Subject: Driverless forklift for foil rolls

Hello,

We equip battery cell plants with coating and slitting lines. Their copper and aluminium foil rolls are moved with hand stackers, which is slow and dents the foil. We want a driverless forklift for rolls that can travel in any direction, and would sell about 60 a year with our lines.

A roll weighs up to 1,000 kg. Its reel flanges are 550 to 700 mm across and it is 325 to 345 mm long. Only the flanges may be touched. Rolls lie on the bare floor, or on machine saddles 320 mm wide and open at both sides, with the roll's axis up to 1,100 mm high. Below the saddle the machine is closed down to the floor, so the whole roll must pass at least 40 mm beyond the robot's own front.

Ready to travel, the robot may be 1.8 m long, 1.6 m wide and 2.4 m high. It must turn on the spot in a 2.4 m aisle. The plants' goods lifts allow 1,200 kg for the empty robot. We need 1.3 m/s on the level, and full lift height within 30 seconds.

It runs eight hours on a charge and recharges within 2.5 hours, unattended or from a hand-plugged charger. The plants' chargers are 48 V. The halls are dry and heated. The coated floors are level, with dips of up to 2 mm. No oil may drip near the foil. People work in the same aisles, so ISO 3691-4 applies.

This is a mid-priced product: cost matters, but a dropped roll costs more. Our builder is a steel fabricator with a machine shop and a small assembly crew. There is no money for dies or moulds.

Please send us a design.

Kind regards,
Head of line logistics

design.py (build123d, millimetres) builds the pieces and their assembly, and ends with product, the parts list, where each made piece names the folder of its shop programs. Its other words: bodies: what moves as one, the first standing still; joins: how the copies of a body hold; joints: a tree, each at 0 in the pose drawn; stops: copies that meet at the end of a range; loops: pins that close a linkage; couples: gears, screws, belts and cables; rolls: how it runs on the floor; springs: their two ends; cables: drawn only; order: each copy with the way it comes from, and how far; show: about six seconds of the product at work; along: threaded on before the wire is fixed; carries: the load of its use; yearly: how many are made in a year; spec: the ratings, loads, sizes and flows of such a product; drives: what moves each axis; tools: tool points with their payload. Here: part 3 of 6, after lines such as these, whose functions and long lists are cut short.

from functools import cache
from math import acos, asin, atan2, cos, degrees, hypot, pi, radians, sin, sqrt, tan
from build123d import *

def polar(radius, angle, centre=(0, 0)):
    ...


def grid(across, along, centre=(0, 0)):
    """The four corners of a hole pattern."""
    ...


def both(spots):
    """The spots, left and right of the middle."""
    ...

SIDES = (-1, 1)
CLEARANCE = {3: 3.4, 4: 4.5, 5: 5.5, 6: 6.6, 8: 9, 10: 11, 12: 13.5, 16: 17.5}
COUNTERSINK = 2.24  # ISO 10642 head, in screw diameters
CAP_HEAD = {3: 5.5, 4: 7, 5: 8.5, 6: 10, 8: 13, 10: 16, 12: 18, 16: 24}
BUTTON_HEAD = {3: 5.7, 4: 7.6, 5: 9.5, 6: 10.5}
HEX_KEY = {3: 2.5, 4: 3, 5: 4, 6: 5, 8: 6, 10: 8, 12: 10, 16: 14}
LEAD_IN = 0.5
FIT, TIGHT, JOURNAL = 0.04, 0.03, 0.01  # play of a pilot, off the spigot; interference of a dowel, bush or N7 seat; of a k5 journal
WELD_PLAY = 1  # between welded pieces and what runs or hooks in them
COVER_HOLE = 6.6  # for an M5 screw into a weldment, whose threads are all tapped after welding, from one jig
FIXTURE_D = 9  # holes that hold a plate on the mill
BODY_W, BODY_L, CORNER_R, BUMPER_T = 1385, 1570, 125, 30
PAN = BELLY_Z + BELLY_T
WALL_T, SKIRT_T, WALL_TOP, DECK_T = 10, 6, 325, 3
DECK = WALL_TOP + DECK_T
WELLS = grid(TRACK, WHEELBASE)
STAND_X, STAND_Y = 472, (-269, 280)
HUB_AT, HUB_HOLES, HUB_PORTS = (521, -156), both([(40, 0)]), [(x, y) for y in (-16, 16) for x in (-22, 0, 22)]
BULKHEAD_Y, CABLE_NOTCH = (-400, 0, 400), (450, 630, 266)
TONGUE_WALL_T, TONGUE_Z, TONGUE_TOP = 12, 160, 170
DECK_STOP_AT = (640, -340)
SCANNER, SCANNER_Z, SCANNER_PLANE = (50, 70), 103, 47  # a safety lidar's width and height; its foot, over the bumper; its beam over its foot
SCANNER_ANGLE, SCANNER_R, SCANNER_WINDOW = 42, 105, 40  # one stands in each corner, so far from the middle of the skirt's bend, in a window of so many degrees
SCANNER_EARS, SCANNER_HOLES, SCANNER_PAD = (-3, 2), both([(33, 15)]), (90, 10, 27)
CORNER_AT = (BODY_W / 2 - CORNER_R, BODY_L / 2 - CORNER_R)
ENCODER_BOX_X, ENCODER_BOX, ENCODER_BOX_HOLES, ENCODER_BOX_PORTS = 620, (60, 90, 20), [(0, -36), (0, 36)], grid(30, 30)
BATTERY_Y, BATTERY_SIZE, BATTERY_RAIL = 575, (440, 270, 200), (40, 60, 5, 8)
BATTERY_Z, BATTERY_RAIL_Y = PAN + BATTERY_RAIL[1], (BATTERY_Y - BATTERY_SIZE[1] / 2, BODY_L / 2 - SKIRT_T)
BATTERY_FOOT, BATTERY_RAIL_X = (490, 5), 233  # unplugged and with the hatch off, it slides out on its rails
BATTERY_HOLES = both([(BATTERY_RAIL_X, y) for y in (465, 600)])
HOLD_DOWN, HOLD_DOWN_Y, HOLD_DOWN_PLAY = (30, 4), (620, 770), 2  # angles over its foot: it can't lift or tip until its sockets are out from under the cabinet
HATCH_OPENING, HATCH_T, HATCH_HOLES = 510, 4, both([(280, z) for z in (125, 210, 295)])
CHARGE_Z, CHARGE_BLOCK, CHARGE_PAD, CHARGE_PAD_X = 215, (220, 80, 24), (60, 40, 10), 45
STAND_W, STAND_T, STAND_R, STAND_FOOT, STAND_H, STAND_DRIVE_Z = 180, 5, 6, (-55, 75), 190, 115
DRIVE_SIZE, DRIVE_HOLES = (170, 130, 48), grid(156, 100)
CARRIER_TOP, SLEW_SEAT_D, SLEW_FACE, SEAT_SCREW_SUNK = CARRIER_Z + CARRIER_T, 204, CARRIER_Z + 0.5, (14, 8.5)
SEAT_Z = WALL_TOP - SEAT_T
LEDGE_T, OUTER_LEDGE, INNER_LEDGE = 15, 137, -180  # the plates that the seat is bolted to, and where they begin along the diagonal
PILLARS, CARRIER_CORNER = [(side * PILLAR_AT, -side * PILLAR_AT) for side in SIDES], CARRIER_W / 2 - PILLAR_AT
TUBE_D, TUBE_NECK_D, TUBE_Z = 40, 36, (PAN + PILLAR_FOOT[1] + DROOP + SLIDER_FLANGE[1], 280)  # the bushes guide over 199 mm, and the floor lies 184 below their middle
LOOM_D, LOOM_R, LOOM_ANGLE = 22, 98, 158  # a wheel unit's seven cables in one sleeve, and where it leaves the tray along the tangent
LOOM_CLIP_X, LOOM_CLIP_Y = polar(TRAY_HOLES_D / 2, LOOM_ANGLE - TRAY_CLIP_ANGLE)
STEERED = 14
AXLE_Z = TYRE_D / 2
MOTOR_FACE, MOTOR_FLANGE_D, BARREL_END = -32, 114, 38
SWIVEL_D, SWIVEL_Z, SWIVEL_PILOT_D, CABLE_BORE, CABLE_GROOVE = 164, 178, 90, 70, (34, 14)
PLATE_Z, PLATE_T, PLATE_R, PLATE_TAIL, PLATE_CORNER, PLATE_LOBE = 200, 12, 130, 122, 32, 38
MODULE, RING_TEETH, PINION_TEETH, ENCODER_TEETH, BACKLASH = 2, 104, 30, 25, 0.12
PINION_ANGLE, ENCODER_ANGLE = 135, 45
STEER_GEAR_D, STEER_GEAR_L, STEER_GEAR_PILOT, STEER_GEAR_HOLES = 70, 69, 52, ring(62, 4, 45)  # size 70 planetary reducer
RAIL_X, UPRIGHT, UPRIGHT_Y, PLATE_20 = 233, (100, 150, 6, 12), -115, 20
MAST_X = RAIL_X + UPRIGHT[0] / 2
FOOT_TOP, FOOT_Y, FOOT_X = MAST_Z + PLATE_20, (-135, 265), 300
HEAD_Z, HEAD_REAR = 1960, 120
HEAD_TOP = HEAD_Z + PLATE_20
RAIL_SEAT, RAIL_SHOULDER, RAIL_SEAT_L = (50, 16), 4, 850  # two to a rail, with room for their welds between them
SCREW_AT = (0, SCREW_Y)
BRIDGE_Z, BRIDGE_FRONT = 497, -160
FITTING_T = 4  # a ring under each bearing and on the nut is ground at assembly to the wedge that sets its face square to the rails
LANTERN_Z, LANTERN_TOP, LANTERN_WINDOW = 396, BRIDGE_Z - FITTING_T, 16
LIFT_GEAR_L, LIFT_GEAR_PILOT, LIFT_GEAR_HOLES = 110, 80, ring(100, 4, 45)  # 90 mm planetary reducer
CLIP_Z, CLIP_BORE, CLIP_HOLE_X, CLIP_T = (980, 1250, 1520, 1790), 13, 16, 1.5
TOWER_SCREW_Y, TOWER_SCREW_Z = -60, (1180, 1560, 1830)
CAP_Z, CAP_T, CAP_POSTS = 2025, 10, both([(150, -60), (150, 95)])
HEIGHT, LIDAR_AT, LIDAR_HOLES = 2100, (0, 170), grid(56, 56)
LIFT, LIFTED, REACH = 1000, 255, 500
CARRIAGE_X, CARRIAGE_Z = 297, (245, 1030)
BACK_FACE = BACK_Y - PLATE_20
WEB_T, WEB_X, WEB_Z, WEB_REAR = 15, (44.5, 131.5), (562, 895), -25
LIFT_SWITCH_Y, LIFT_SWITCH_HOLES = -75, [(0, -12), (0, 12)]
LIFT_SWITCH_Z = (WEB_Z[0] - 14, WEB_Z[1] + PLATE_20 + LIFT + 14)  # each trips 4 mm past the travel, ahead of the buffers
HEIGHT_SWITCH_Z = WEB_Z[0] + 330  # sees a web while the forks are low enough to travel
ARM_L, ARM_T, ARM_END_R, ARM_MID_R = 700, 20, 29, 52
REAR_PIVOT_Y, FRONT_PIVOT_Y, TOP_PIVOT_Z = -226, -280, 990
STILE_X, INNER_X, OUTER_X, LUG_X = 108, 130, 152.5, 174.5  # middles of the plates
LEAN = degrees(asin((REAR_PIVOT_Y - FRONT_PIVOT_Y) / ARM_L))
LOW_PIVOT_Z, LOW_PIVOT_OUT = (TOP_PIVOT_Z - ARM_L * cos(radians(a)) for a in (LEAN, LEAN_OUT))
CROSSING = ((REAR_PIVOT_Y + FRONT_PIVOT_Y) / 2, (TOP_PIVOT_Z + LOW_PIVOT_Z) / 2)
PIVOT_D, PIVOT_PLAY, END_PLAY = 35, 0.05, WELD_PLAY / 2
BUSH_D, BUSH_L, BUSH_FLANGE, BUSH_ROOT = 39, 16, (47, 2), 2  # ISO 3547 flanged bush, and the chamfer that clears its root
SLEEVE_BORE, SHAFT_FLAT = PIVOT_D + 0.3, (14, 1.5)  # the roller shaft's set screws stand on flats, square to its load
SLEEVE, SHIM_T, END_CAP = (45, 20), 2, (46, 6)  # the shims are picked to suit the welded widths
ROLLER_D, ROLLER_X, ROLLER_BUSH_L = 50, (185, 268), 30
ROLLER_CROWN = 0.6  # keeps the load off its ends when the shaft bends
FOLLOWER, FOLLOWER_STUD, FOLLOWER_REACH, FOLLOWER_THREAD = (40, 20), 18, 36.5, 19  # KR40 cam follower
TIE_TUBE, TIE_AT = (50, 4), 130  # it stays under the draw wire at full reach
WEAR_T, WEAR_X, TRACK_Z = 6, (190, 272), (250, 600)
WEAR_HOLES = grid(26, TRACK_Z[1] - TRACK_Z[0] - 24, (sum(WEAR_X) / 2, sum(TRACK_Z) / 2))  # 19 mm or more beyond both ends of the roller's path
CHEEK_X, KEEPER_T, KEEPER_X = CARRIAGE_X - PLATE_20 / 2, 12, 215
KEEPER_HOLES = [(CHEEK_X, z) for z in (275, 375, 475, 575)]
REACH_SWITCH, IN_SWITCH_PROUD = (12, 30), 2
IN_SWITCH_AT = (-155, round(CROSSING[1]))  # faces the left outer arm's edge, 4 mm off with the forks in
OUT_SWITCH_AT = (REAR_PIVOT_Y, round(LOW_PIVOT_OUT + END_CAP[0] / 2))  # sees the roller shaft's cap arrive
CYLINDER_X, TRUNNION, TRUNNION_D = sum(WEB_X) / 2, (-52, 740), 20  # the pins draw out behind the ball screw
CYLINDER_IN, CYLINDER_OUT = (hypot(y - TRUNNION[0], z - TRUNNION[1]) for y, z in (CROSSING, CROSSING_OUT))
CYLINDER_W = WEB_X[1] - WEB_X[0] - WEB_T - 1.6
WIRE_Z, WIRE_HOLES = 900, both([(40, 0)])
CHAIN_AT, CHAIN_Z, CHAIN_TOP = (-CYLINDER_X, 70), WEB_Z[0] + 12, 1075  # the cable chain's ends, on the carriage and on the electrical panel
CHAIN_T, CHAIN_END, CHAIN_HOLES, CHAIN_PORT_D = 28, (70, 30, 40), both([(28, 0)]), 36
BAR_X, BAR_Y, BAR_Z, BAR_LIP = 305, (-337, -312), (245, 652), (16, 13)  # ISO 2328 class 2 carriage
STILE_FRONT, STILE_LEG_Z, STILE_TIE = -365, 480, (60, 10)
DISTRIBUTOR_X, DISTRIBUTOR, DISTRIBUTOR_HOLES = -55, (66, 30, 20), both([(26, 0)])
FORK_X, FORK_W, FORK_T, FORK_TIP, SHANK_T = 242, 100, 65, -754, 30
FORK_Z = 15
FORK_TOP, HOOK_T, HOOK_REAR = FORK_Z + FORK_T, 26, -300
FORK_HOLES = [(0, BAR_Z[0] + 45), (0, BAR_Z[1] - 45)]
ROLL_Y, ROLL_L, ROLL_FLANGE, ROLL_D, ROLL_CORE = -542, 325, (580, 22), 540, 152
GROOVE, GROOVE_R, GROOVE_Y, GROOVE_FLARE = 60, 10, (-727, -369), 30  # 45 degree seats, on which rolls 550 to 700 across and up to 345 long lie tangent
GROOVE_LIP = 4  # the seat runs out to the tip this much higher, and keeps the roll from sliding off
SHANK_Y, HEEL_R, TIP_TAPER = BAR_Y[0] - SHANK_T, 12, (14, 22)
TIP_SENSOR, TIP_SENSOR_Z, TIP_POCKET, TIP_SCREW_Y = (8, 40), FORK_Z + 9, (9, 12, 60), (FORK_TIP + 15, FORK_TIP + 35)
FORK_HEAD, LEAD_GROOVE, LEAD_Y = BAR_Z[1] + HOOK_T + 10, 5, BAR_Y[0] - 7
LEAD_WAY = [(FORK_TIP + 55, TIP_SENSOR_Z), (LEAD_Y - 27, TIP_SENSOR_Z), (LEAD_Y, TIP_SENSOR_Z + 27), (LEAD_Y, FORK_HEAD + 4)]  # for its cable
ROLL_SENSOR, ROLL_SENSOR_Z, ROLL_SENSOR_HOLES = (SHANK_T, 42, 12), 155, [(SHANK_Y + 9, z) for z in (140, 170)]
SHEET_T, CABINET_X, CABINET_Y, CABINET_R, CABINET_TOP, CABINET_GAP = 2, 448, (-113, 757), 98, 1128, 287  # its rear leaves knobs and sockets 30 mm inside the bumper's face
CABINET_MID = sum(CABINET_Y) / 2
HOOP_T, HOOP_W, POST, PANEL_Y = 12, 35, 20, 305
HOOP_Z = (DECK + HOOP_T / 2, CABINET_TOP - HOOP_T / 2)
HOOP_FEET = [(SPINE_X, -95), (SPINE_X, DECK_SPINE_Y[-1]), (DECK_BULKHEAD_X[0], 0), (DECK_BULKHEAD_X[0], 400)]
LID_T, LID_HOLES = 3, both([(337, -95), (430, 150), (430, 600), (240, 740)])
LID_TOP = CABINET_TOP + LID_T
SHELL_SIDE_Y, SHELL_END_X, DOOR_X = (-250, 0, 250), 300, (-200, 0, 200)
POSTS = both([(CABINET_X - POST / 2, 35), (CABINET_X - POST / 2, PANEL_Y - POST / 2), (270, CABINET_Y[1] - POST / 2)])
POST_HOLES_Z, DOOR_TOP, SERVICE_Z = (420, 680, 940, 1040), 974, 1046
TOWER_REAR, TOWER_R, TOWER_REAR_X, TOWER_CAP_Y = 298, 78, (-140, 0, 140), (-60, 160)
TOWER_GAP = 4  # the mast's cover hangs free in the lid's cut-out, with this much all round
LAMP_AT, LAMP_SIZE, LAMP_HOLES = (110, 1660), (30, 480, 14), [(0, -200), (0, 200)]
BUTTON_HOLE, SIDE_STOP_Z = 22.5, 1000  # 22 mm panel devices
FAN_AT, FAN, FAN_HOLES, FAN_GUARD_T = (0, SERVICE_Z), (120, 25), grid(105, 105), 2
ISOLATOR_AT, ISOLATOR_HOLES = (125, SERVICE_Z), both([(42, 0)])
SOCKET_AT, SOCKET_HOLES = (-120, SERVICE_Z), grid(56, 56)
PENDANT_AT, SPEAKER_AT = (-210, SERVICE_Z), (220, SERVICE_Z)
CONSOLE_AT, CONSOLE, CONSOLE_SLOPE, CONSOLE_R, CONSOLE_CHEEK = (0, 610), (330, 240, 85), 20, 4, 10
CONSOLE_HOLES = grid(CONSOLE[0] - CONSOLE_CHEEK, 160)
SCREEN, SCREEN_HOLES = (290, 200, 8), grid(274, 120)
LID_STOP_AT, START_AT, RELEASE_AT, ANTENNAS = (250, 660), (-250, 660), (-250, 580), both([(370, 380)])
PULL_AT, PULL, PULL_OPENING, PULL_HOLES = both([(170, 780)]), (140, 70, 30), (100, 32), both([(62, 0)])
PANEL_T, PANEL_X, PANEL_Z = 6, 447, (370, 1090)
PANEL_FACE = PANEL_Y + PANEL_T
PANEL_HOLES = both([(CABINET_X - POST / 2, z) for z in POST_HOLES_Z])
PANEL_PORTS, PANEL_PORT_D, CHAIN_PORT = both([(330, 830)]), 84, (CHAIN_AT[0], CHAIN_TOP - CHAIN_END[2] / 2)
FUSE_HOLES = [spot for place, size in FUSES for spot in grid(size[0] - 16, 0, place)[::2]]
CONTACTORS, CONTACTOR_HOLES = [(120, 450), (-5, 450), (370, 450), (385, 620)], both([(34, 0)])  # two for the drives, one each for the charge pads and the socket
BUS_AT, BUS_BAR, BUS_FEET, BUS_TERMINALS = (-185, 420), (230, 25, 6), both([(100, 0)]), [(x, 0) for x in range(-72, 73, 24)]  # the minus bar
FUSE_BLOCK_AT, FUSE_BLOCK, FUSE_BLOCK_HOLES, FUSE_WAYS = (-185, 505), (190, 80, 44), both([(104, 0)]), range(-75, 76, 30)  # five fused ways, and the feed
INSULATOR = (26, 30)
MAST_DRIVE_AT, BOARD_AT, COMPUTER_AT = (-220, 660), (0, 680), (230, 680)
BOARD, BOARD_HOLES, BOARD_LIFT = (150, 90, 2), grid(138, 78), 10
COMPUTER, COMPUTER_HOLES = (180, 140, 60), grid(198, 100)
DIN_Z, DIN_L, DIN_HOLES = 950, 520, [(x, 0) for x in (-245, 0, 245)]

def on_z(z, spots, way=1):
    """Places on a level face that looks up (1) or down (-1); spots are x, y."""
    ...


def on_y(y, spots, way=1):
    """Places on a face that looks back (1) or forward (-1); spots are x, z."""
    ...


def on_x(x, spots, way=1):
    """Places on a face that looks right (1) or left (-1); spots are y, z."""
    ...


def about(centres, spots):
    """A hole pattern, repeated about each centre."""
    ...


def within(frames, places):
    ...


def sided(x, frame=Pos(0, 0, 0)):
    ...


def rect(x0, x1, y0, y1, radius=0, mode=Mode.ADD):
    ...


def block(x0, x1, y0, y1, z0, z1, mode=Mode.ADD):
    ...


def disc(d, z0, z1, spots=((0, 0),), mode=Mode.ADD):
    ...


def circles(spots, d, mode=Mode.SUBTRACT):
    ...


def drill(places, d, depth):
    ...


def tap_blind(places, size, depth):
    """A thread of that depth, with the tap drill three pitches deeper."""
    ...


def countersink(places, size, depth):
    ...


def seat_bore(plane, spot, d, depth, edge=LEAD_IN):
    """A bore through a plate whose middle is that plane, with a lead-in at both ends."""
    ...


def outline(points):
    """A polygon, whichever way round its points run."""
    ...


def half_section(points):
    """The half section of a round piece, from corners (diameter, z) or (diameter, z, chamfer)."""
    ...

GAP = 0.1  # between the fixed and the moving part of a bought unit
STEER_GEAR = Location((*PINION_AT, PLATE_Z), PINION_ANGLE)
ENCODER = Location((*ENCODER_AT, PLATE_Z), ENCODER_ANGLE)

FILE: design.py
def make_pivot_lug():
    with BuildPart() as lug:
        with BuildSketch(Plane.YZ):
            with BuildLine():
                nose = CenterArc((REAR_PIVOT_Y, TOP_PIVOT_Z), ARM_END_R, 90, 150)
                Polyline(nose @ 1, (BACK_FACE, TOP_PIVOT_Z - 52), (BACK_FACE, TOP_PIVOT_Z + ARM_END_R), nose @ 0)
            make_face()
        extrude(amount=ARM_T / 2, both=True)
        seat_bore(Plane.YZ, (REAR_PIVOT_Y, TOP_PIVOT_Z), BUSH_D, ARM_T)
    return lug.part


def make_wear_plate():
    middle = sum(WEAR_X) / 2
    with BuildPart() as plate:
        with BuildSketch(Plane.XZ.offset(-BACK_FACE)):
            rect(WEAR_X[0] - middle, WEAR_X[1] - middle, *TRACK_Z, 4)
        extrude(amount=WEAR_T)
        countersink(on_y(BACK_FACE - WEAR_T, about([(-middle, 0)], WEAR_HOLES), -1), 6, WEAR_T)
    return plate.part


def make_track_keeper():
    with BuildPart() as keeper:
        with BuildSketch(Plane.XZ):
            rect(KEEPER_X, CARRIAGE_X, *TRACK_Z, 4)
            circles(KEEPER_HOLES, CLEARANCE[8])
        extrude(amount=KEEPER_T / 2, both=True)
    return keeper.part


# ---- Pantograph

ARM_EYES = [(0, ARM_L / 2), (0, 0), (0, -ARM_L / 2)]
ARM_FIXTURE = [(0, z) for z in (-270, -90, 90, 270)]
STILE_FIXTURE, FORK_FIXTURE = [(-351, 505), (-320, 720), (-320, 880)], [(SHANK_Y + 12, z) for z in (230, 370, 520)]


def arm_outline():
    slope = degrees(asin((ARM_MID_R - ARM_END_R) / (ARM_L / 2)))
    with BuildSketch(Plane.YZ) as sketch:
        with BuildLine():
            for turn in (0, 180):
                end = CenterArc(polar(ARM_L / 2, 90 + turn), ARM_END_R, turn + slope, 180 - 2 * slope)
                CenterArc((0, 0), ARM_MID_R, turn - slope, 2 * slope)
                Line(polar(ARM_MID_R, turn + slope), end @ 0)
                Line(end @ 1, polar(ARM_MID_R, turn + 180 - slope))
        make_face()
        circles(ARM_FIXTURE, FIXTURE_D)
    return sketch.sketch


def make_inner_arm():
    with BuildPart() as arm:
        extrude(arm_outline(), ARM_T / 2, both=True)
        for eye, d in zip(ARM_EYES, (BUSH_D, PIVOT_D)):
            seat_bore(Plane.YZ, eye, d, ARM_T, BUSH_ROOT if d == BUSH_D else LEAD_IN)
        drill(on_x(ARM_T / 2, ARM_EYES[2:]), FOLLOWER_STUD, ARM_T)
        drill(on_x(ARM_T / 2, [(0, TIE_AT)]), 20, ARM_T)  # vents the tie tube
    return arm.part


def make_outer_arm():
    with BuildPart() as arm:
        extrude(arm_outline(), ARM_T / 2, both=True)
        for eye, d in zip(ARM_EYES, (BUSH_D, BUSH_D, PIVOT_D)):
            seat_bore(Plane.YZ, eye, d, ARM_T, BUSH_ROOT if d == BUSH_D else LEAD_IN)
        drill(on_z(-ARM_L / 2 - ARM_END_R, [(0, 0)], -1), 8, ARM_END_R)
    return arm.part


def make_tie_tube():
    with BuildPart() as tube:
        with BuildSketch(Plane.YZ):
            Circle(TIE_TUBE[0] / 2)
            Circle(TIE_TUBE[0] / 2 - TIE_TUBE[1], mode=Mode.SUBTRACT)
        extrude(amount=INNER_X - ARM_T / 2, both=True)
    return tube.part


ARM_SHAFT_X, LUG_SHAFT_X, ROLLER_SHAFT_X = OUTER_X + ARM_T / 2 + SHIM_T + END_PLAY, LUG_X + ARM_T / 2, ROLLER_X[1] + END_PLAY
ROLLER_SHAFT_FLATS = [side * OUTER_X for side in SIDES]


def make_pivot_shaft(half, flats=()):
    d, (width, depth) = PIVOT_D - PIVOT_PLAY, SHAFT_FLAT
    with BuildPart() as shaft:
        revolve(half_section([(0, -half), (d, -half, 1), (d, half, 1), (0, half)]))
        for end in SIDES:
            tap_blind(on_z(end * half, [(0, 0)], end), 8, 18)
        for z in flats:
            block(-d, d, -d, depth - d / 2, z - width / 2, z + width / 2, Mode.SUBTRACT)
    return shaft.part


def make_pivot_bush():
    d, t = BUSH_FLANGE
    with BuildPart() as bush:
        revolve(half_section([(PIVOT_D, t - BUSH_L), (BUSH_D + TIGHT, t - BUSH_L, LEAD_IN), (BUSH_D + TIGHT, 0, BUSH_ROOT / 2), (d, 0), (d, t), (PIVOT_D, t, 1)]))
    return bush.part


def make_sleeve():
    with BuildPart() as sleeve:
        revolve(half_section([(SLEEVE_BORE, 0, LEAD_IN), (SLEEVE[0], 0, LEAD_IN), (SLEEVE[0], SLEEVE[1], LEAD_IN), (SLEEVE_BORE, SLEEVE[1], LEAD_IN)]))
    return sleeve.part


def make_end_cap(d, t):
    with BuildPart() as cap:
        revolve(half_section([(0, 0), (d, 0), (d, t, 1), (0, t)]))
        countersink(on_z(t, [(0, 0)]), 8, t)
    return cap.part


ROLLER_L = ROLLER_X[1] - ROLLER_X[0]


def make_track_roller():
    crest, end = ROLLER_D / 2, ROLLER_D / 2 - ROLLER_CROWN
    with BuildPart() as roller:
        with BuildSketch(Plane.XZ):
            with BuildLine():
                crown = ThreePointArc((end, 0), (crest, ROLLER_L / 2), (end, ROLLER_L))
                Polyline(crown @ 1, (0, ROLLER_L), (0, 0), crown @ 0)
            make_face()
        revolve()
        seat_bore(Plane.XY.offset(ROLLER_L / 2), (0, 0), BUSH_D, ROLLER_L)
    return roller.part


def make_plain_bush(length):
    with BuildPart() as bush:
        disc(BUSH_D + TIGHT, 0, length)
        disc(PIVOT_D, 0, length, mode=Mode.SUBTRACT)
    return bush.part


def make_follower_stud():
    with BuildPart() as stud:
        disc(FOLLOWER_STUD, -FOLLOWER_REACH, 0)
        disc(28, 0, FOLLOWER[1] + 2)
        disc(32, 0, 1.5)
        extrude(hex_socket(8, FOLLOWER[1] + 2), -6, mode=Mode.SUBTRACT)
    return stud.part


def make_follower_ring():
    with BuildPart() as tread:
        revolve(half_section([(28 + GAP, 2), (FOLLOWER[0], 2, 1), (FOLLOWER[0], FOLLOWER[1] + 2, 1), (28 + GAP, FOLLOWER[1] + 2)]))
    return tread.part


ROD_D, ROD_EYE_D, CYLINDER_TAIL = 32, 60, -300
ROD_EYE_ROOM = 4  # between the rod's eye and the stile's waist, with the forks in


def make_cylinder_body():
    """Trunnions on x, the rod along +z; belt case and motor hang on -y."""
    half = CYLINDER_W / 2
    with BuildPart() as body:
        with BuildSketch(Plane.XY.offset(CYLINDER_TAIL)):
            RectangleRounded(66, 66, 8)
        extrude(amount=35 - CYLINDER_TAIL)
        block(-half, half, -35, 35, -22, 22)
        disc(46, 35, 50)
        with BuildSketch(Plane.XY.offset(CYLINDER_TAIL)):
            rect(-33, 33, -108, 33, 8)
        extrude(amount=32)
        with BuildSketch(Plane.XY.offset(CYLINDER_TAIL + 32)):
            rect(-30, 30, -102, -42, 8)
        extrude(amount=175)
        disc(ROD_D + GAP, CYLINDER_TAIL + 45, 50, mode=Mode.SUBTRACT)
        for side in SIDES:
            drill(on_x(side * half, [(0, 0)], side), 16, 17)
    return body.part


def make_cylinder_rod():
    with BuildPart() as rod:
        disc(ROD_D, CYLINDER_TAIL + 48, CYLINDER_IN - 55)
        block(-9, 9, -13, 13, CYLINDER_IN - 55, CYLINDER_IN)
        with BuildSketch(Plane.YZ):
            circles([(0, CYLINDER_IN)], ROD_EYE_D, Mode.ADD)
        extrude(amount=9, both=True)
        drill(on_x(9, [(0, CYLINDER_IN)]), PIVOT_D, 18)
    return rod.part


def make_trunnion_pin():
    with BuildPart() as pin:
        revolve(half_section([(0, -16), (16, -16, 1), (16, 0), (TRUNNION_D - FIT, 0, LEAD_IN), (TRUNNION_D - FIT, 16, LEAD_IN), (0, 16)]))
        extrude(hex_socket(8, 16), -8, mode=Mode.SUBTRACT)
    return pin.part


def make_wire_encoder():
    with BuildPart() as encoder:
        with BuildSketch():
            RectangleRounded(96, 56, 5)
            circles(WIRE_HOLES, CLEARANCE[5])
        extrude(amount=5)
        with BuildSketch():
            RectangleRounded(60, 56, 5)
        extrude(amount=58)
        disc(12, 58, 68)
    return encoder.part


# ---- Fork carriage and forks


def make_fork_bar():
    lip, rebate = BAR_LIP
    with BuildPart() as bar:
        with BuildSketch(Plane.XZ.offset(-BAR_Y[1])):
            rect(-BAR_X, BAR_X, *BAR_Z)
            for x0, x1 in ((-280, -145), (-72, 72), (145, 280)):
                rect(x0, x1, BAR_Z[0] + 85, BAR_Z[1] - 85, 25, Mode.SUBTRACT)
            circles(about(both([(FORK_X, 0)]), FORK_HOLES), 12)
        extrude(amount=BAR_Y[1] - BAR_Y[0])
        for z0, z1 in ((BAR_Z[0], BAR_Z[0] + rebate), (BAR_Z[1] - rebate, BAR_Z[1])):
            block(-BAR_X, BAR_X, BAR_Y[0] + lip, BAR_Y[1], z0, z1, Mode.SUBTRACT)
    return bar.part


STILE_SLOT = (LOW_PIVOT_Z - 2, LOW_PIVOT_OUT + 8, FOLLOWER[0] + 0.3)

def make_stile():
    """Top pivot of an outer arm, and track for an inner arm's follower. It straddles the fork bar, and is welded down both of its faces."""
    rear, waist, gap = FRONT_PIVOT_Y + ARM_END_R, CROSSING[0] - ROD_EYE_D / 2 - ROD_EYE_ROOM, BAR_Y[1] - BAR_Y[0] + WELD_PLAY / 2
    with BuildPart() as stile:
        with BuildSketch(Plane.YZ):
            with BuildLine():
                eye = CenterArc((FRONT_PIVOT_Y, TOP_PIVOT_Z), ARM_END_R, 0, 135)
                Polyline(eye @ 1, (STILE_FRONT, WIRE_Z + 45), (STILE_FRONT, STILE_LEG_Z), (BAR_Y[1], STILE_LEG_Z), (BAR_Y[1], BAR_Z[0] + 5), (rear, BAR_Z[0] + 5),
                         (rear, 605), (waist, 615), (waist, 900), (rear, 940), eye @ 0)
            make_face()
            with Locations((BAR_Y[1] - gap / 2, sum(BAR_Z) / 2)):
                SlotCenterToCenter(BAR_Z[1] - BAR_Z[0], gap, rotation=90, mode=Mode.SUBTRACT)
            circles(STILE_FIXTURE, FIXTURE_D)
            with Locations((FRONT_PIVOT_Y, sum(STILE_SLOT[:2]) / 2)):
                SlotCenterToCenter(STILE_SLOT[1] - STILE_SLOT[0], STILE_SLOT[2], rotation=90, mode=Mode.SUBTRACT)
        extrude(amount=ARM_T / 2, both=True)
        seat_bore(Plane.YZ, (FRONT_PIVOT_Y, TOP_PIVOT_Z), BUSH_D, ARM_T)
    return stile.part


def make_stile_tie():
    with BuildPart() as tie:
        with BuildSketch(Plane.XZ):
            Rectangle(2 * STILE_X - ARM_T, STILE_TIE[0])
            circles([(0, 0)], 6)  # for the draw wire's end
            circles(about([(DISTRIBUTOR_X, 0)], DISTRIBUTOR_HOLES), 4)
        extrude(amount=-STILE_TIE[1])
    return tie.part


def make_distributor():
    with BuildPart() as box:
        with BuildSketch():
            RectangleRounded(*DISTRIBUTOR[:2], 4)
            circles(DISTRIBUTOR_HOLES, CLEARANCE[4])
        extrude(amount=DISTRIBUTOR[2])
    return box.part


def fork_outline():
    with BuildSketch(Plane.YZ) as side_view:  # cut from plate, not forged
        outline([(BAR_Y[0], FORK_Z), (BAR_Y[0], FORK_HEAD), (SHANK_Y + 12, FORK_HEAD), (SHANK_Y, FORK_HEAD - 12), (SHANK_Y, FORK_TOP),
                 (FORK_TIP + TIP_TAPER[0], FORK_TOP), (FORK_TIP, FORK_TOP - TIP_TAPER[1]), (FORK_TIP, FORK_Z)])
        fillet(side_view.vertices().sort_by_distance((SHANK_Y, FORK_TOP))[0], HEEL_R)
        fillet(side_view.vertices().sort_by_distance((BAR_Y[0], FORK_Z))[0], 12)
        circles(FORK_FIXTURE, FIXTURE_D)
    return side_view.sketch


def make_fork(side):
    """The right one (1), or its mirror image. Milled all round, and hardened and tempered with its hooks on; crack tested and proof loaded to ISO 2330."""
    (front, rear), floor, top = GROOVE_Y, FORK_TOP - GROOVE, FORK_TOP + GROOVE
    inner, outer = (Plane.YZ.offset(way * FORK_W / 2) for way in SIDES)
    with BuildPart() as fork:
        extrude(fork_outline(), FORK_W / 2, both=True)
        with BuildSketch(inner) as seat:
            outline([(rear, floor), (rear, top), (front - (top - floor) * tan(radians(GROOVE_FLARE)), top), (front, floor)])
            fillet(seat.vertices().sort_by(Axis.Y)[:2], GROOVE_R)
            rect(FORK_TIP - 1, ROLL_Y, floor + GROOVE_LIP, top)
        extrude(amount=1.5 * GROOVE, dir=(1, 0, 1), mode=Mode.SUBTRACT)
        tap_blind(on_x(-FORK_W / 2, ROLL_SENSOR_HOLES, -1), 4, 11)
        with BuildSketch(outer):  # the tip sensor's pocket
            with Locations((FORK_TIP, TIP_SENSOR_Z)):
                SlotOverall(2 * TIP_POCKET[2], TIP_POCKET[0])
        extrude(amount=-TIP_POCKET[1], mode=Mode.SUBTRACT)
        with BuildSketch(outer):
            for a, b in zip(LEAD_WAY, LEAD_WAY[1:]):
                SlotArc(Edge.make_line(a, b), LEAD_GROOVE)
        extrude(amount=-LEAD_GROOVE, mode=Mode.SUBTRACT)
        tap_blind(on_x(FORK_W / 2 - TIP_POCKET[1], [(y, TIP_SENSOR_Z) for y in TIP_SCREW_Y]), 3, 7)
        countersink(on_y(SHANK_Y, FORK_HOLES, -1), 12, SHANK_T)
        if side < 0:
            mirror(about=Plane.YZ, mode=Mode.REPLACE)
    return fork.part


def make_tip_sensor():
    size, length = TIP_SENSOR
    with BuildPart() as sensor:
        block(-size / 2, size / 2, FORK_TIP + 1, FORK_TIP + 1 + length, -size / 2, size / 2)
        drill(on_x(size / 2, [(y, 0) for y in TIP_SCREW_Y]), CLEARANCE[3], size)
    return sensor.part


def make_roll_sensor():
    """On the inner flank of each shank: the two measure how far off the roll is, and how square it lies."""
    length, height, t = ROLL_SENSOR
    with BuildPart() as sensor:
        with BuildSketch(Plane.YZ):
            rect(SHANK_Y, SHANK_Y + length, ROLL_SENSOR_Z - height / 2, ROLL_SENSOR_Z + height / 2, 3)
            circles(ROLL_SENSOR_HOLES, CLEARANCE[4])
        extrude(amount=t / 2, both=True)
    return sensor.part


HOOK_W, HOOK_FINGER = 90, (BAR_LIP[0] + WELD_PLAY, BAR_LIP[1] - WELD_PLAY)


def make_fork_hook():
    """y from the shank's back, z from the bar's edge."""
    reach = HOOK_REAR - BAR_Y[0]
    with BuildPart() as hook:
        block(-HOOK_W / 2, HOOK_W / 2, 0, reach, -HOOK_FINGER[1], HOOK_T)
        block(-HOOK_W, HOOK_W, 0, HOOK_FINGER[0], -HOOK_FINGER[1], 0, Mode.SUBTRACT)
    return hook.part


# ---- Cabinet and covers

SHELL_HOLES = [place for z in HOOP_Z for place in on_x(CABINET_X + SHEET_T, [(y, z) for y in SHELL_SIDE_Y])
               + [p for end in SIDES for p in on_y(end * (CABINET_Y[1] - CABINET_MID + SHEET_T), [(SHELL_END_X, z)], end)]]
SHELLS = [Location((0, CABINET_MID, 0), turn) for turn in (180, 0)]
DOOR_HOLES = [(x, HOOP_Z[0]) for x in DOOR_X] + both([(POSTS[-1][0], z) for z in POST_HOLES_Z[:2]])
DOOR_STUDS = both([(POSTS[-1][0], POST_HOLES_Z[2])])
SERVICE_HOLES = [(x, HOOP_Z[1]) for x in DOOR_X] + both([(POSTS[-1][0], POST_HOLES_Z[-1])])
DOOR_EDGE = CABINET_GAP - 1.5


def make_hoop():
    """Foot or crown of the cabinet's frame."""
    with BuildPart() as hoop:
        with BuildSketch():
            rect(-CABINET_X, CABINET_X, *CABINET_Y, CABINET_R)
            rect(HOOP_W - CABINET_X, CABINET_X - HOOP_W, CABINET_Y[0] + HOOP_W, CABINET_Y[1] - HOOP_W, CABINET_R - HOOP_W, Mode.SUBTRACT)
            rect(-CABINET_GAP, CABINET_GAP, -BODY_L, 0, mode=Mode.SUBTRACT)
            circles(both(HOOP_FEET), COVER_HOLE)
            circles(LID_HOLES, 5)
        extrude(amount=HOOP_T / 2, both=True)
        tap_blind(within([Pos(0, 0, -HOOP_Z[0]) * shell for shell in SHELLS], within(SHELL_HOLES[:5], [Pos(0, 0, -SHEET_T)])), 5, 10)
        tap_blind(on_y(CABINET_Y[1], [(x, 0) for x in DOOR_X]), 5, 10)
    return hoop.part


def make_post():
    with BuildPart() as post:
        with BuildSketch(Plane.XY.offset(DECK + HOOP_T)):
            Rectangle(POST, POST)
        extrude(amount=CABINET_TOP - DECK - 2 * HOOP_T)
        tap_blind(on_y(POST / 2, [(0, z) for z in POST_HOLES_Z]), 5, 12)
    return post.part


def make_cabinet_shell():
    length = CABINET_Y[1] - CABINET_Y[0]
    with BuildPart() as shell:
        with BuildSketch(Plane.XY.offset(DECK)):
            RectangleRounded(2 * (CABINET_X + SHEET_T), length + 2 * SHEET_T, CABINET_R + SHEET_T)
            RectangleRounded(2 * CABINET_X, length, CABINET_R, mode=Mode.SUBTRACT)
            rect(-BODY_W, CABINET_GAP, -BODY_L, BODY_L, mode=Mode.SUBTRACT)
        extrude(amount=CABINET_TOP - DECK)
        with BuildSketch(Plane.YZ.offset(CABINET_X)):
            circles([(0, SIDE_STOP_Z)], BUTTON_HOLE, Mode.ADD)
            with Locations(*both([(150, 470)])):  # air inlets
                with GridLocations(0, 16, 1, 8):
                    SlotOverall(180, 6)
        extrude(amount=SHEET_T, mode=Mode.SUBTRACT)
        drill(SHELL_HOLES, COVER_HOLE, SHEET_T)
    return shell.part


def make_rear_door():
    """It hangs on two studs while its screws are out, and comes away by its pulls. Nothing is wired to it."""
    with BuildPart() as door:
        with BuildSketch(Plane.XZ):
            rect(-DOOR_EDGE, DOOR_EDGE, DECK, DOOR_TOP, 3)
            circles(DOOR_HOLES, COVER_HOLE)
            circles(DOOR_STUDS, CLEARANCE[5])
            circles(about(PULL_AT, PULL_HOLES), CLEARANCE[4])
            with Locations(*about(PULL_AT, [(0, -12)])):  # the fingers hook behind the upper edge
                RectangleRounded(*PULL_OPENING, 8, mode=Mode.SUBTRACT)
        extrude(amount=-SHEET_T)
    return door.part


def make_door_pull():
    w, h, depth = PULL
    with BuildPart() as pull:
        with BuildSketch():
            RectangleRounded(w, h, 6)
        extrude(amount=10)
        with BuildSketch():
            RectangleRounded(PULL_OPENING[0] + 10, h - 4, 8)
        extrude(amount=depth)
        with BuildSketch():
            RectangleRounded(PULL_OPENING[0] + 4, h - 10, 5)
        extrude(amount=depth - 3, mode=Mode.SUBTRACT)
        drill(on_z(0, PULL_HOLES, -1), 4, 10)
    return pull.part


def make_service_panel():
    with BuildPart() as panel:
        with BuildSketch(Plane.XZ):
            rect(-DOOR_EDGE, DOOR_EDGE, DOOR_TOP + 1.5, CABINET_TOP, 3)
            circles(SERVICE_HOLES, COVER_HOLE)
            circles(about([ISOLATOR_AT], ISOLATOR_HOLES), CLEARANCE[5])
            circles(about([FAN_AT], FAN_HOLES) + about([SOCKET_AT], SOCKET_HOLES), CLEARANCE[4])
            circles([PENDANT_AT, SPEAKER_AT], BUTTON_HOLE)
            circles([ISOLATOR_AT, SOCKET_AT], 54)
            for rise in range(-50, 51, 10):  # fan guard
                with Locations((FAN_AT[0], FAN_AT[1] + rise)):
                    SlotOverall(2 * round(sqrt(57 ** 2 - rise ** 2)), 6, mode=Mode.SUBTRACT)
        extrude(amount=-SHEET_T)
    return panel.part


def make_cabinet_lid():
    clear = SHEET_T + TOWER_GAP
    with BuildPart() as lid:
        with BuildSketch():
            rect(-CABINET_X - SHEET_T, CABINET_X + SHEET_T, CABINET_Y[0] - SHEET_T, CABINET_Y[1] + SHEET_T, CABINET_R + SHEET_T)
            rect(-MAST_X - clear, MAST_X + clear, -BODY_L, TOWER_REAR + clear, TOWER_R + clear, Mode.SUBTRACT)
            with Locations(CONSOLE_AT):
                RectangleRounded(200, 120, 20, mode=Mode.SUBTRACT)
            circles(LID_HOLES, COVER_HOLE)
            circles(about([CONSOLE_AT], CONSOLE_HOLES), CLEARANCE[4])
            circles([LID_STOP_AT, START_AT, RELEASE_AT, *ANTENNAS], BUTTON_HOLE)
        extrude(amount=LID_T)
    return lid.part


CAP_EDGE_HOLES = on_y(TOWER_REAR, [(x, CAP_Z + CAP_T / 2) for x in TOWER_REAR_X]) + [
    place for side in SIDES for place in on_x(side * MAST_X, [(y, CAP_Z + CAP_T / 2) for y in TOWER_CAP_Y], side)]
TOWER_HOLES = within(CAP_EDGE_HOLES + [place for side in SIDES for place in on_x(side * MAST_X, [(TOWER_SCREW_Y, z) for z in TOWER_SCREW_Z], side)], [Pos(0, 0, SHEET_T)])
LAMPS = [place for side in SIDES for place in on_x(side * (MAST_X + SHEET_T), [LAMP_AT], side)]


def make_mast_cover():
    with BuildPart() as cover:
        with BuildSketch(Plane.XY.offset(LID_TOP)):
            rect(-MAST_X - SHEET_T, MAST_X + SHEET_T, -BODY_L, TOWER_REAR + SHEET_T, TOWER_R + SHEET_T)
            rect(-MAST_X, MAST_X, -BODY_L, TOWER_REAR, TOWER_R, Mode.SUBTRACT)
            rect(-BODY_W, BODY_W, -2 * BODY_L, UPRIGHT_Y, mode=Mode.SUBTRACT)
        extrude(amount=CAP_Z + CAP_T - LID_TOP)
        drill(TOWER_HOLES[:len(CAP_EDGE_HOLES)], CLEARANCE[5], SHEET_T)
        drill(TOWER_HOLES[len(CAP_EDGE_HOLES):], COVER_HOLE, SHEET_T)
        drill(within(LAMPS, on_z(0, LAMP_HOLES)), CLEARANCE[4], SHEET_T)
        drill(LAMPS, 12, SHEET_T)
    return cover.part


def make_mast_cap():
    with BuildPart() as cap:
        with BuildSketch(Plane.XY.offset(CAP_Z)) as plan:
            rect(-MAST_X, MAST_X, BRIDGE_FRONT, TOWER_REAR)
            fillet(plan.vertices().group_by(Axis.Y)[-1], TOWER_R)
            fillet(plan.vertices().group_by(Axis.Y)[0], 40)
            circles(about([LIDAR_AT], LIDAR_HOLES), CLEARANCE[5])
            circles([LIDAR_AT], 24)
        extrude(amount=CAP_T)
        countersink(on_z(CAP_Z + CAP_T, CAP_POSTS), 8, CAP_T)
        tap_blind(CAP_EDGE_HOLES, 5, 10)
    return cap.part


SPACERS = {  # across flats, height, thread, stud, tapped depth
    "Cap post": (13, CAP_Z - HEAD_TOP, 8, 14, 16),
    "Insulator": (*INSULATOR, 6, 6, 10), "Board spacer": (5.5, BOARD_LIFT, 3, 5, 7)}


def make_spacer(across, height, d, stud, depth):
    with BuildPart() as spacer:
        extrude(hex_socket(across, 0), height)
        disc(d, -stud, 0)
        drill(on_z(height, [(0, 0)]), d, depth)
    return spacer.part


SCREEN_FACE = Pos(0, 0, CONSOLE[2]) * Rot(-CONSOLE_SLOPE, 0, 0)
HOOD_HOLES = [place for end, z in ((-1, 20), (-1, 100), (1, 20)) for place in on_y(end * CONSOLE[1] / 2, [(0, z)], end)]


def console_side(inset):
    """The console seen from the side, that far inside its skin and open below."""
    half, high = CONSOLE[1] / 2 - inset, CONSOLE[2] - inset / cos(radians(CONSOLE_SLOPE))
    with BuildSketch(Plane.YZ) as side_view:
        outline([(-half, 0), (half, 0)] + [(y, high - y * tan(radians(CONSOLE_SLOPE))) for y in (half, -half)])
        fillet(side_view.vertices().sort_by(Axis.Y)[-2:], CONSOLE_R + SHEET_T - inset)
    return side_view.sketch


def make_console_hood():
    with BuildPart() as hood:
        extrude(console_side(0), CONSOLE[0] / 2, both=True)
        extrude(console_side(SHEET_T), CONSOLE[0] / 2, both=True, mode=Mode.SUBTRACT)
        with BuildSketch(Plane(SCREEN_FACE)):
            RectangleRounded(SCREEN[0] - 32, SCREEN[1] - 28, 4)
            circles(SCREEN_HOLES, CLEARANCE[4], Mode.ADD)
        extrude(amount=-SHEET_T, mode=Mode.SUBTRACT)
        drill(within(sided((CONSOLE[0] - CONSOLE_CHEEK) / 2), HOOD_HOLES), CLEARANCE[4], SHEET_T)
    return hood.part


def make_console_cheek():
    with BuildPart() as cheek:
        extrude(console_side(SHEET_T), CONSOLE_CHEEK / 2, both=True)
        tap_blind(within(HOOD_HOLES, [Pos(0, 0, -SHEET_T)]) + on_z(0, [(0, y) for _, y in CONSOLE_HOLES[:2]], -1), 4, 11)
    return cheek.part


def make_screen():
    w, h, t = SCREEN
    with BuildPart() as screen:
        with BuildSketch():
            RectangleRounded(w, h, 8)
        extrude(amount=t)
        block(-110, 110, -68, 68, t - 1, t, Mode.SUBTRACT)
        block(18 - w / 2, w / 2 - 18, 16 - h / 2, h / 2 - 16, -30, 0)
        drill(on_z(0, SCREEN_HOLES, -1), 4, 7)
    return screen.part


def make_panel_device(head):
    """A 22 mm panel device; head gives its outline in front of the panel."""
    with BuildPart() as device:
        revolve(half_section([(0, -40), (19, -40), (19, -14), (22, -14), (22, 0), *head]))
    return device.part


STOP_HEAD = [(30, 0), (30, 12), (20, 12), (20, 18), (40, 18), (40, 30, 4), (0, 30)]
START_HEAD = [(29, 0), (29, 9, 1), (22, 9), (22, 11, 1), (0, 11)]
KEY_HEAD = [(29, 0), (29, 14, 1), (18, 14), (18, 16), (0, 16)]
PENDANT_HEAD = [(32, 0), (32, 4), (26, 4), (26, 18, 1), (0, 18)]
SPEAKER_HEAD = [(80, 0), (80, 22, 5), (56, 22), (20, 12), (0, 12)]
ANTENNA_HEAD = [(36, 0), (36, 14, 3), (16, 14), (11, 150, 2), (0, 150)]


def make_nut(d, across, height):
    with BuildPart() as nut:
        extrude(hex_socket(across, 0), height)
        disc(d, 0, height, mode=Mode.SUBTRACT)
    return nut.part


def make_lamp():
    with BuildPart() as lamp:
        with BuildSketch():
            SlotOverall(LAMP_SIZE[1], LAMP_SIZE[0], rotation=90)
        extrude(amount=LAMP_SIZE[2])
        fillet(lamp.edges().group_by(Axis.Z)[-1], 5)
        drill(on_z(0, LAMP_HOLES, -1), 4, 11.5)
    return lamp.part


def make_fan():
    with BuildPart() as fan:
        with BuildSketch():
            RectangleRounded(FAN[0], FAN[0], 7)
            Circle(57, mode=Mode.SUBTRACT)
            Circle(21)
            with PolarLocations(39, 7):
                Rectangle(40, 9)
            circles(FAN_HOLES, CLEARANCE[4])
        extrude(amount=FAN[1])
    return fan.part


def make_fan_guard():
    with BuildPart() as guard:
        with BuildSketch():
            for radius in range(58, 8, -8):
                Circle(radius)
                Circle(radius - 2, mode=Mode.SUBTRACT)
            for turn in (45, -45):
                Rectangle(2 * hypot(*FAN_HOLES[0]), 4, rotation=turn)
            circles(FAN_HOLES, 10, Mode.ADD)
            circles(FAN_HOLES, CLEARANCE[4])
        extrude(amount=FAN_GUARD_T)
    return guard.part


def make_isolator():
    with BuildPart() as isolator:
        with BuildSketch():
            RectangleRounded(100, 64, 8)
            circles(ISOLATOR_HOLES, 5)
        extrude(amount=10)
        block(-32, 32, -32, 32, 10, 70)
        disc(8, 70, 88, both([(18, 0)]))
        revolve(half_section([(0, 0), (30, 0), (30, -10), (50, -10), (50, -28, 5), (0, -28)]))
    return isolator.part


def make_charge_socket():
    with BuildPart() as socket:
        with BuildSketch():
            RectangleRounded(70, 70, 7)
            circles(SOCKET_HOLES, 4)
        extrude(amount=8)
        disc(52, -18, 55)
        disc(10, -18, 0, both([(11, 0)]), Mode.SUBTRACT)
        disc(5, -18, 0, [(0, 15)], Mode.SUBTRACT)
    return socket.part


def make_navigation_lidar():
    top = HEIGHT - CAP_Z - CAP_T
    with BuildPart() as lidar:
        revolve(half_section([(0, 0), (100, 0), (100, 18), (94, 18), (94, top - 12), (100, top - 12), (100, top, 4), (0, top)]))
        drill(on_z(0, LIDAR_HOLES, -1), 5, 10)
    return lidar.part


def make_safety_lidar():
    """It looks along +y, and has its plug underneath."""
    size, height = SCANNER
    with BuildPart() as lidar:
        with BuildSketch(Plane.XZ.offset(-SCANNER_EARS[1])):
            with Locations((0, SCANNER_HOLES[1][1])):
                RectangleRounded(2 * SCANNER_HOLES[1][0] + 12, 16, 5)
            circles(SCANNER_HOLES, CLEARANCE[5])
        extrude(amount=SCANNER_EARS[1] - SCANNER_EARS[0])
        with BuildSketch():
            RectangleRounded(size, size, 8)
        extrude(amount=SCANNER_PLANE - 15)
        revolve(half_section([(0, 0), (size - 4, 0), (size - 4, SCANNER_PLANE - 15), (size - 12, height, 2), (0, height)]))
    return lidar.part


# ---- Electrics; z stands off the face that carries them


def make_battery():
    """Each pole lies sunk in a finger-proof socket, and nothing stands over its lid."""
    w, depth, h = BATTERY_SIZE
    with BuildPart() as battery:
        with BuildSketch():
            RectangleRounded(BATTERY_FOOT[0], depth, 8)
            circles(about([(0, -BATTERY_Y)], BATTERY_HOLES), CLEARANCE[8])
        extrude(amount=BATTERY_FOOT[1])
        with BuildSketch():
            RectangleRounded(w, depth, 8)
        extrude(amount=h)
        drill(on_z(h, BATTERY_POLES), 24, SOCKET_DEPTH)
        block(-30, 30, BATTERY_PORT_Y - 15, BATTERY_PORT_Y + 15, h - SOCKET_DEPTH, h, Mode.SUBTRACT)  # charge and CAN socket
        for side in SIDES:  # handles to pull it out by
            block(side * 90, side * 200, depth / 2, depth / 2 + 40, h - 60, h - 45)
            block(side * 100, side * 190, depth / 2, depth / 2 + 30, h - 60, h - 45, Mode.SUBTRACT)
    return battery.part


BATTERY_POLES, BATTERY_PORT_Y, SOCKET_DEPTH = both([(160, -90)]), 20, 20
DRIVE_PLUGS = (-54, -27, 0, 27, 54)


def make_servo_drive():
    w, h, depth = DRIVE_SIZE
    with BuildPart() as drive:
        with BuildSketch():
            RectangleRounded(w, h, 4)
            circles(DRIVE_HOLES, CLEARANCE[5])
        extrude(amount=4)
        block(16 - w / 2, w / 2 - 16, -h / 2, h / 2, 4, depth - 10)
        with GridLocations(14, 0, 10, 1):
            block(-1.5, 1.5, -h / 2, h / 2, depth - 10, depth)
        for x in DRIVE_PLUGS:
            block(x - 11, x + 11, h / 2, h / 2 + 12, 10, 34)
    return drive.part


def make_sensor_hub():
    with BuildPart() as hub:
        with BuildSketch():
            RectangleRounded(100, 60, 6)
            circles(HUB_HOLES, CLEARANCE[8])
        extrude(amount=20)
        disc(12, 20, 30, HUB_PORTS)
    return hub.part


def make_encoder_box():
    with BuildPart() as box:
        with BuildSketch():
            RectangleRounded(*ENCODER_BOX[:2], 6)
            circles(ENCODER_BOX_HOLES, CLEARANCE[4])
        extrude(amount=ENCODER_BOX[2])
        disc(12, ENCODER_BOX[2], ENCODER_BOX[2] + 10, ENCODER_BOX_PORTS)
    return box.part


DEVICE_HOLES = FUSE_HOLES + about(CONTACTORS, CONTACTOR_HOLES) + about([COMPUTER_AT], COMPUTER_HOLES) + about([FUSE_BLOCK_AT], FUSE_BLOCK_HOLES)


def make_panel():
    with BuildPart() as panel:
        with BuildSketch(Plane.XZ.offset(-PANEL_FACE)):
            rect(-PANEL_X, PANEL_X, *PANEL_Z, 5)
            with Locations(*both([(PANEL_X, SIDE_STOP_Z)])):  # room for the stop buttons' nuts
                RectangleRounded(30, 40, 5, mode=Mode.SUBTRACT)
            circles(PANEL_HOLES, COVER_HOLE)
            circles(PANEL_PORTS, PANEL_PORT_D)
            circles([CHAIN_PORT], CHAIN_PORT_D)
            circles(about([CHAIN_PORT], CHAIN_HOLES), CLEARANCE[5])
            circles(DEVICE_HOLES + about([MAST_DRIVE_AT], DRIVE_HOLES) + about([(0, DIN_Z)], DIN_HOLES), 5)
            circles(about([BUS_AT], BUS_FEET), 6)
            circles(about([BOARD_AT], BOARD_HOLES), 3)
        extrude(amount=PANEL_T)
    return panel.part


def make_grommet(hole, wall):
    with BuildPart() as grommet:
        revolve(half_section([(hole - 8, -wall / 2 - 3, 2), (hole + 8, -wall / 2 - 3, 1), (hole + 8, -wall / 2), (hole, -wall / 2),
                              (hole, wall / 2), (hole + 8, wall / 2), (hole + 8, wall / 2 + 3, 1), (hole - 8, wall / 2 + 3, 2)]))
    return grommet.part


def make_fuse(length, width, stud_x, stud):
    with BuildPart() as fuse:
        with BuildSketch():
            RectangleRounded(length, width, 5)
            circles(both([(length / 2 - 8, 0)]), CLEARANCE[5])
        extrude(amount=4)
        block(18 - length / 2, length / 2 - 18, -width / 2, width / 2, 4, 24)
        block(-stud_x / 2, stud_x / 2, -width / 4, width / 4, 24, 34)
        disc(stud, 24, 44, both([(stud_x, 0)]))
    return fuse.part


def make_fuse_block():
    w, h, depth = FUSE_BLOCK
    with BuildPart() as fuses:
        with BuildSketch():
            RectangleRounded(w + 34, h, 5)
            circles(FUSE_BLOCK_HOLES, CLEARANCE[5])
        extrude(amount=4)
        block(-w / 2, w / 2, -h / 2, h / 2, 4, depth - 20)
        block(-w / 2, w / 2, 24 - h / 2, h / 2, depth - 20, depth)  # cover over the fuses
        disc(8, depth - 20, depth, [(x, 12 - h / 2) for x in FUSE_WAYS])
    return fuses.part


def make_contactor():
    with BuildPart() as contactor:
        with BuildSketch():
            SlotOverall(82, 22)
            circles(CONTACTOR_HOLES, CLEARANCE[5])
        extrude(amount=4)
        disc(54, 0, 58)
        block(-2, 2, -22, 22, 58, 72)
        disc(8, 58, 74, both([(14, 0)]))
    return contactor.part


def make_bus_bar():
    with BuildPart() as bar:
        with BuildSketch():
            RectangleRounded(*BUS_BAR[:2], 3)
            circles(BUS_FEET, CLEARANCE[6])
            circles(BUS_TERMINALS, 6)
        extrude(amount=BUS_BAR[2])
    return bar.part


def make_computer():
    w, h, depth = COMPUTER
    with BuildPart() as computer:
        with BuildSketch():
            RectangleRounded(w + 34, h, 4)
            circles(COMPUTER_HOLES, CLEARANCE[5])
        extrude(amount=4)
        block(-w / 2, w / 2, -h / 2, h / 2, 4, depth - 12)
        with GridLocations(16, 0, 11, 1):
            block(-2, 2, -h / 2, h / 2, depth - 12, depth)
    return computer.part


def make_din_rail():
    with BuildPart() as rail:  # EN 60715, 35 x 7.5
        block(-DIN_L / 2, DIN_L / 2, -13.5, 13.5, 0, 7.5)
        block(-DIN_L / 2, DIN_L / 2, -17.5, 17.5, 6.5, 7.5)
        block(-DIN_L, DIN_L, -12.5, 12.5, 1, 8, Mode.SUBTRACT)
        drill(on_z(1, DIN_HOLES), CLEARANCE[5], 1)
    return rail.part


def make_rail_module(w, h, depth):
    with BuildPart() as module:
        block(-w / 2, w / 2, -h / 2, h / 2, 7.5, depth)
        for side in SIDES:
            block(-w / 2, w / 2, side * 17.5, side * 19, 4, 7.5)  # clip
            block(-w / 2, w / 2, side * 15.5, side * 19, 4, 6.5 + TIGHT)
            block(-w, w, side * (h / 2 - 16), side * h, depth - 25, depth, Mode.SUBTRACT)  # terminal ledge
    return module.part


def make_supply_board():
    with BuildPart() as board:
        with BuildSketch():
            RectangleRounded(*BOARD[:2], 3)
            circles(BOARD_HOLES, 3.2)
        extrude(amount=BOARD[2])
    return board.part


# ---- Fasteners


def hex_socket(across, z):
    with BuildSketch(Plane.XY.offset(z)) as hexagon:
        RegularPolygon(across / 2, 6, major_radius=False)
    return hexagon.sketch


@cache
def make_screw(standard, d, length):
    shank, key = [(0, -length), (d, -length, 0.1 * d)], HEX_KEY[d]
    if standard == "ISO4762":
        head, top = [(d, 0), (CAP_HEAD[d], 0), (CAP_HEAD[d], d, 0.1 * d)], d
    elif standard == "ISO7380":
        head, top, key = [(d, 0), (BUTTON_HEAD[d], 0), (BUTTON_HEAD[d], 0.1 * d), (0.75 * BUTTON_HEAD[d], 0.38 * d), (0.45 * BUTTON_HEAD[d], 0.55 * d)], 0.55 * d, 0.62 * d
    elif standard == "ISO10642":
        head, top, key = [(d, (1 - COUNTERSINK) * d / 2), (COUNTERSINK * d, 0)], 0, 0.62 * d
    else:
        head, top, key = [(d, 0)], 0, d / 2
    with BuildPart() as screw:
        revolve(half_section([*shank, *head, (0, top)]))
        extrude(hex_socket(key, top), -0.4 * d, mode=Mode.SUBTRACT)
    return screw.part


def make_washer(bore, outside, t):
    with BuildPart() as washer:
        disc(outside, 0, t)
        disc(bore, 0, t, mode=Mode.SUBTRACT)
    return washer.part


def make_lock_nut(d, across, hexagon, height):  # ISO 10511
    with BuildPart() as nut:
        extrude(hex_socket(across, 0), hexagon)
        revolve(half_section([(0, hexagon), (across - 0.5, hexagon), (across - 0.5, height, LEAD_IN), (0, height)]))
        disc(d, 0, height, mode=Mode.SUBTRACT)
    return nut.part


def make_dome_nut():  # DIN 1587 M5
    with BuildPart() as nut:
        extrude(hex_socket(8, 0), 4)
        disc(7.6, 4, 6.2)
        with Locations((0, 0, 6.2)):
            Sphere(3.8, arc_size1=0, align=(Align.CENTER, Align.CENTER, Align.MIN))
        disc(5, 0, 6, mode=Mode.SUBTRACT)
    return nut.part


def make_dowel(d, length):
    with BuildPart() as dowel:
        revolve(half_section([(0, 0), (d, 0, 0.1 * d), (d, length, 0.1 * d), (0, length)]))
    return dowel.part


# ---- Where the pieces sit

CORNERS = ("front left", "rear left", "front right", "rear right")
UNITS = [Location((x, y, 0), STEERED) for x, y in WELLS]
AXLES = within(UNITS, on_y(0, [(0, AXLE_Z)]))
BAYS = [Location((x, y, 0), turn) for (x, y), turn in zip(WELLS, (180, 90, 270, 0))]
LEDGES = [Pos(x, y, SEAT_Z - LEDGE_T / 2) * Rot(180 * (y < 0), 180 * (x < 0), 0) for x, y in WELLS]
SLIDERS = within(BAYS, on_z(TUBE_Z[0], PILLARS, -1) + on_z(TUBE_Z[1], PILLARS))
TRAYS = [Location((x, y, CARRIER_TOP), 180 * (y > 0)) for x, y in WELLS]
LOOM_CLIPS = within(TRAYS, [Rot(0, 0, LOOM_ANGLE + 180) * Pos(-LOOM_R, LOOM_CLIP_Y, 0)])
SCANNERS = [Location((a * CORNER_AT[0], b * CORNER_AT[1], SCANNER_Z), 90 - 90 * b - a * b * (90 - SCANNER_ANGLE)) * Pos(0, SCANNER_R, 0) for a, b in grid(2, 2)]
STANDS = [Location((x, y, PAN), 180 * (y < 0)) for x, y in both([(STAND_X, y) for y in STAND_Y])]
DRIVES = within(STANDS, on_y(STAND_FOOT[1] - STAND_T, [(0, STAND_DRIVE_Z)], -1)) + on_y(PANEL_FACE, [MAST_DRIVE_AT])
HALF_TURNS = [Rot(0, 0, 180), Rot(0, 0, 0)]
TURNED_OVER = [Rot(0, 180, 0), Rot(0, 0, 0)]
STEER_GEARS, ENCODERS = within(UNITS, [STEER_GEAR]), within(UNITS, [ENCODER])
STEER_MOTOR = STEER_GEAR * Location((0, 0, -STEER_GEAR_L), 180)
STEER_MOTORS = within(UNITS, [STEER_MOTOR])
WHEEL_MOTORS = within(AXLES, [Pos(0, 0, MOTOR_FACE)])


def meshed(angle, teeth):
    """The turn that puts a gear at that angle round the slewing ring into mesh."""
    return Rot(0, 0, (180 + 180 / teeth + (angle + STEERED) * RING_TEETH / teeth) % (360 / teeth))


PINIONS = within(STEER_GEARS, [meshed(PINION_ANGLE, PINION_TEETH)])
ENCODER_GEARS = within(ENCODERS, [meshed(ENCODER_ANGLE, ENCODER_TEETH)])
LIFT_GEAR = Pos(*SCREW_AT, LANTERN_Z)
LIFT_MOTOR = LIFT_GEAR * Pos(0, 0, -LIFT_GEAR_L)
LIFT_SWITCHES = on_x(UPRIGHT[0] / 2 - RAIL_X, [(LIFT_SWITCH_Y, z) for z in LIFT_SWITCH_Z]) + on_x(RAIL_X - UPRIGHT[0] / 2, [(LIFT_SWITCH_Y, HEIGHT_SWITCH_Z)], -1)

RAIL_SEATS = within([Pos(-RAIL_X, 0, FOOT_TOP + HEAD_Z) * Rot(0, 180, 0), Pos(RAIL_X, 0, 0)], [Pos(0, 0, z) for z in (0, HEAD_Z - FOOT_TOP - RAIL_SEAT_L)])
CARRIAGE = Pos(0, 0, LIFTED)
INNER_ARMS, OUTER_ARMS = (CARRIAGE * Pos(0, *CROSSING) * Rot(lean, 0, 0) for lean in (-LEAN, LEAN))
CYLINDER = CARRIAGE * Pos(CYLINDER_X, *TRUNNION) * Rot(degrees(atan2(TRUNNION[0] - CROSSING[0], CROSSING[1] - TRUNNION[1])), 0, 0)
REAR_TOP, FRONT_TOP, REAR_LOW, FRONT_LOW = ((y, z) for z in (TOP_PIVOT_Z, LOW_PIVOT_Z) for y in (REAR_PIVOT_Y, FRONT_PIVOT_Y))
FORKS = [CARRIAGE * Pos(side * FORK_X, 0, 0) for side in SIDES]
HOOKS = [Pos(0, BAR_Y[0], BAR_Z[1]), Pos(0, BAR_Y[0], BAR_Z[0] - WELD_PLAY) * Rot(0, 180, 0)]
WIRE_ENCODER = CARRIAGE * on_y(BACK_FACE, [(0, WIRE_Z)], -1)[0]
STILE_TIE_Y = STILE_FRONT + 15
DISTRIBUTOR_PLACE = CARRIAGE * on_y(STILE_TIE_Y + STILE_TIE[1], [(DISTRIBUTOR_X, WIRE_Z)])[0]
FLANK_X, POCKET_X = FORK_X - FORK_W / 2, FORK_X + FORK_W / 2 - TIP_POCKET[1]
CHAIN_ENDS = [CARRIAGE * Pos(*CHAIN_AT, CHAIN_Z - PANEL_T / 2), Pos(CHAIN_AT[0], PANEL_Y - CHAIN_END[1] / 2, CHAIN_TOP)]
NUT_Z = WEB_Z[1] - FITTING_T
REACH_SWITCHES = within([CARRIAGE], on_y(BACK_FACE - IN_SWITCH_PROUD, [IN_SWITCH_AT], -1) + on_x(PLATE_20 - CARRIAGE_X, [OUT_SWITCH_AT]))
CLIPS = within(sided(RAIL_X), within(on_y(UPRIGHT_Y + UPRIGHT[1], [(0, z) for z in CLIP_Z]), HALF_TURNS[:1]))
BULKHEADS = [Pos(0, y, 0) * turn for turn in HALF_TURNS for y in BULKHEAD_Y]
DECKS = within([Pos(0, 0, WALL_TOP + DECK_T / 2)], TURNED_OVER)
GROOVE_Z = PLATE_Z - CABLE_GROOVE[1] / 2
CRADLE = Pos(0, ROLL_Y, TONGUE_TOP)
HATCH_FACE = BODY_L / 2 + HATCH_T
CHARGER = on_y(BODY_L / 2 - CHARGE_BLOCK[2], [(0, CHARGE_Z)])[0]
HOLD_DOWNS = [Pos(0, sum(HOLD_DOWN_Y) / 2, BATTERY_Z + BATTERY_FOOT[1] + HOLD_DOWN_PLAY + HOLD_DOWN[1]) * turn * Pos(BATTERY_RAIL_X + BATTERY_RAIL[0] / 2 + HOLD_DOWN[1], 0, 0)
              * TURNED_OVER[0] for turn in HALF_TURNS]
CONSOLE_PLACE = Pos(*CONSOLE_AT, LID_TOP)
CONSOLE_CHEEKS = sided((CONSOLE[0] - CONSOLE_CHEEK) / 2, CONSOLE_PLACE)
DOOR_IN, DOOR_OUT = CABINET_Y[1], CABINET_Y[1] + SHEET_T
SIDE_STOPS = within(SHELLS, on_x(CABINET_X + SHEET_T, [(0, SIDE_STOP_Z)]))
LID_DEVICES, DOOR_DEVICES = on_z(LID_TOP, [LID_STOP_AT, START_AT, RELEASE_AT, *ANTENNAS]), on_y(DOOR_OUT, [PENDANT_AT, SPEAKER_AT])
DECK_STOPS = on_z(DECK, both([DECK_STOP_AT]))
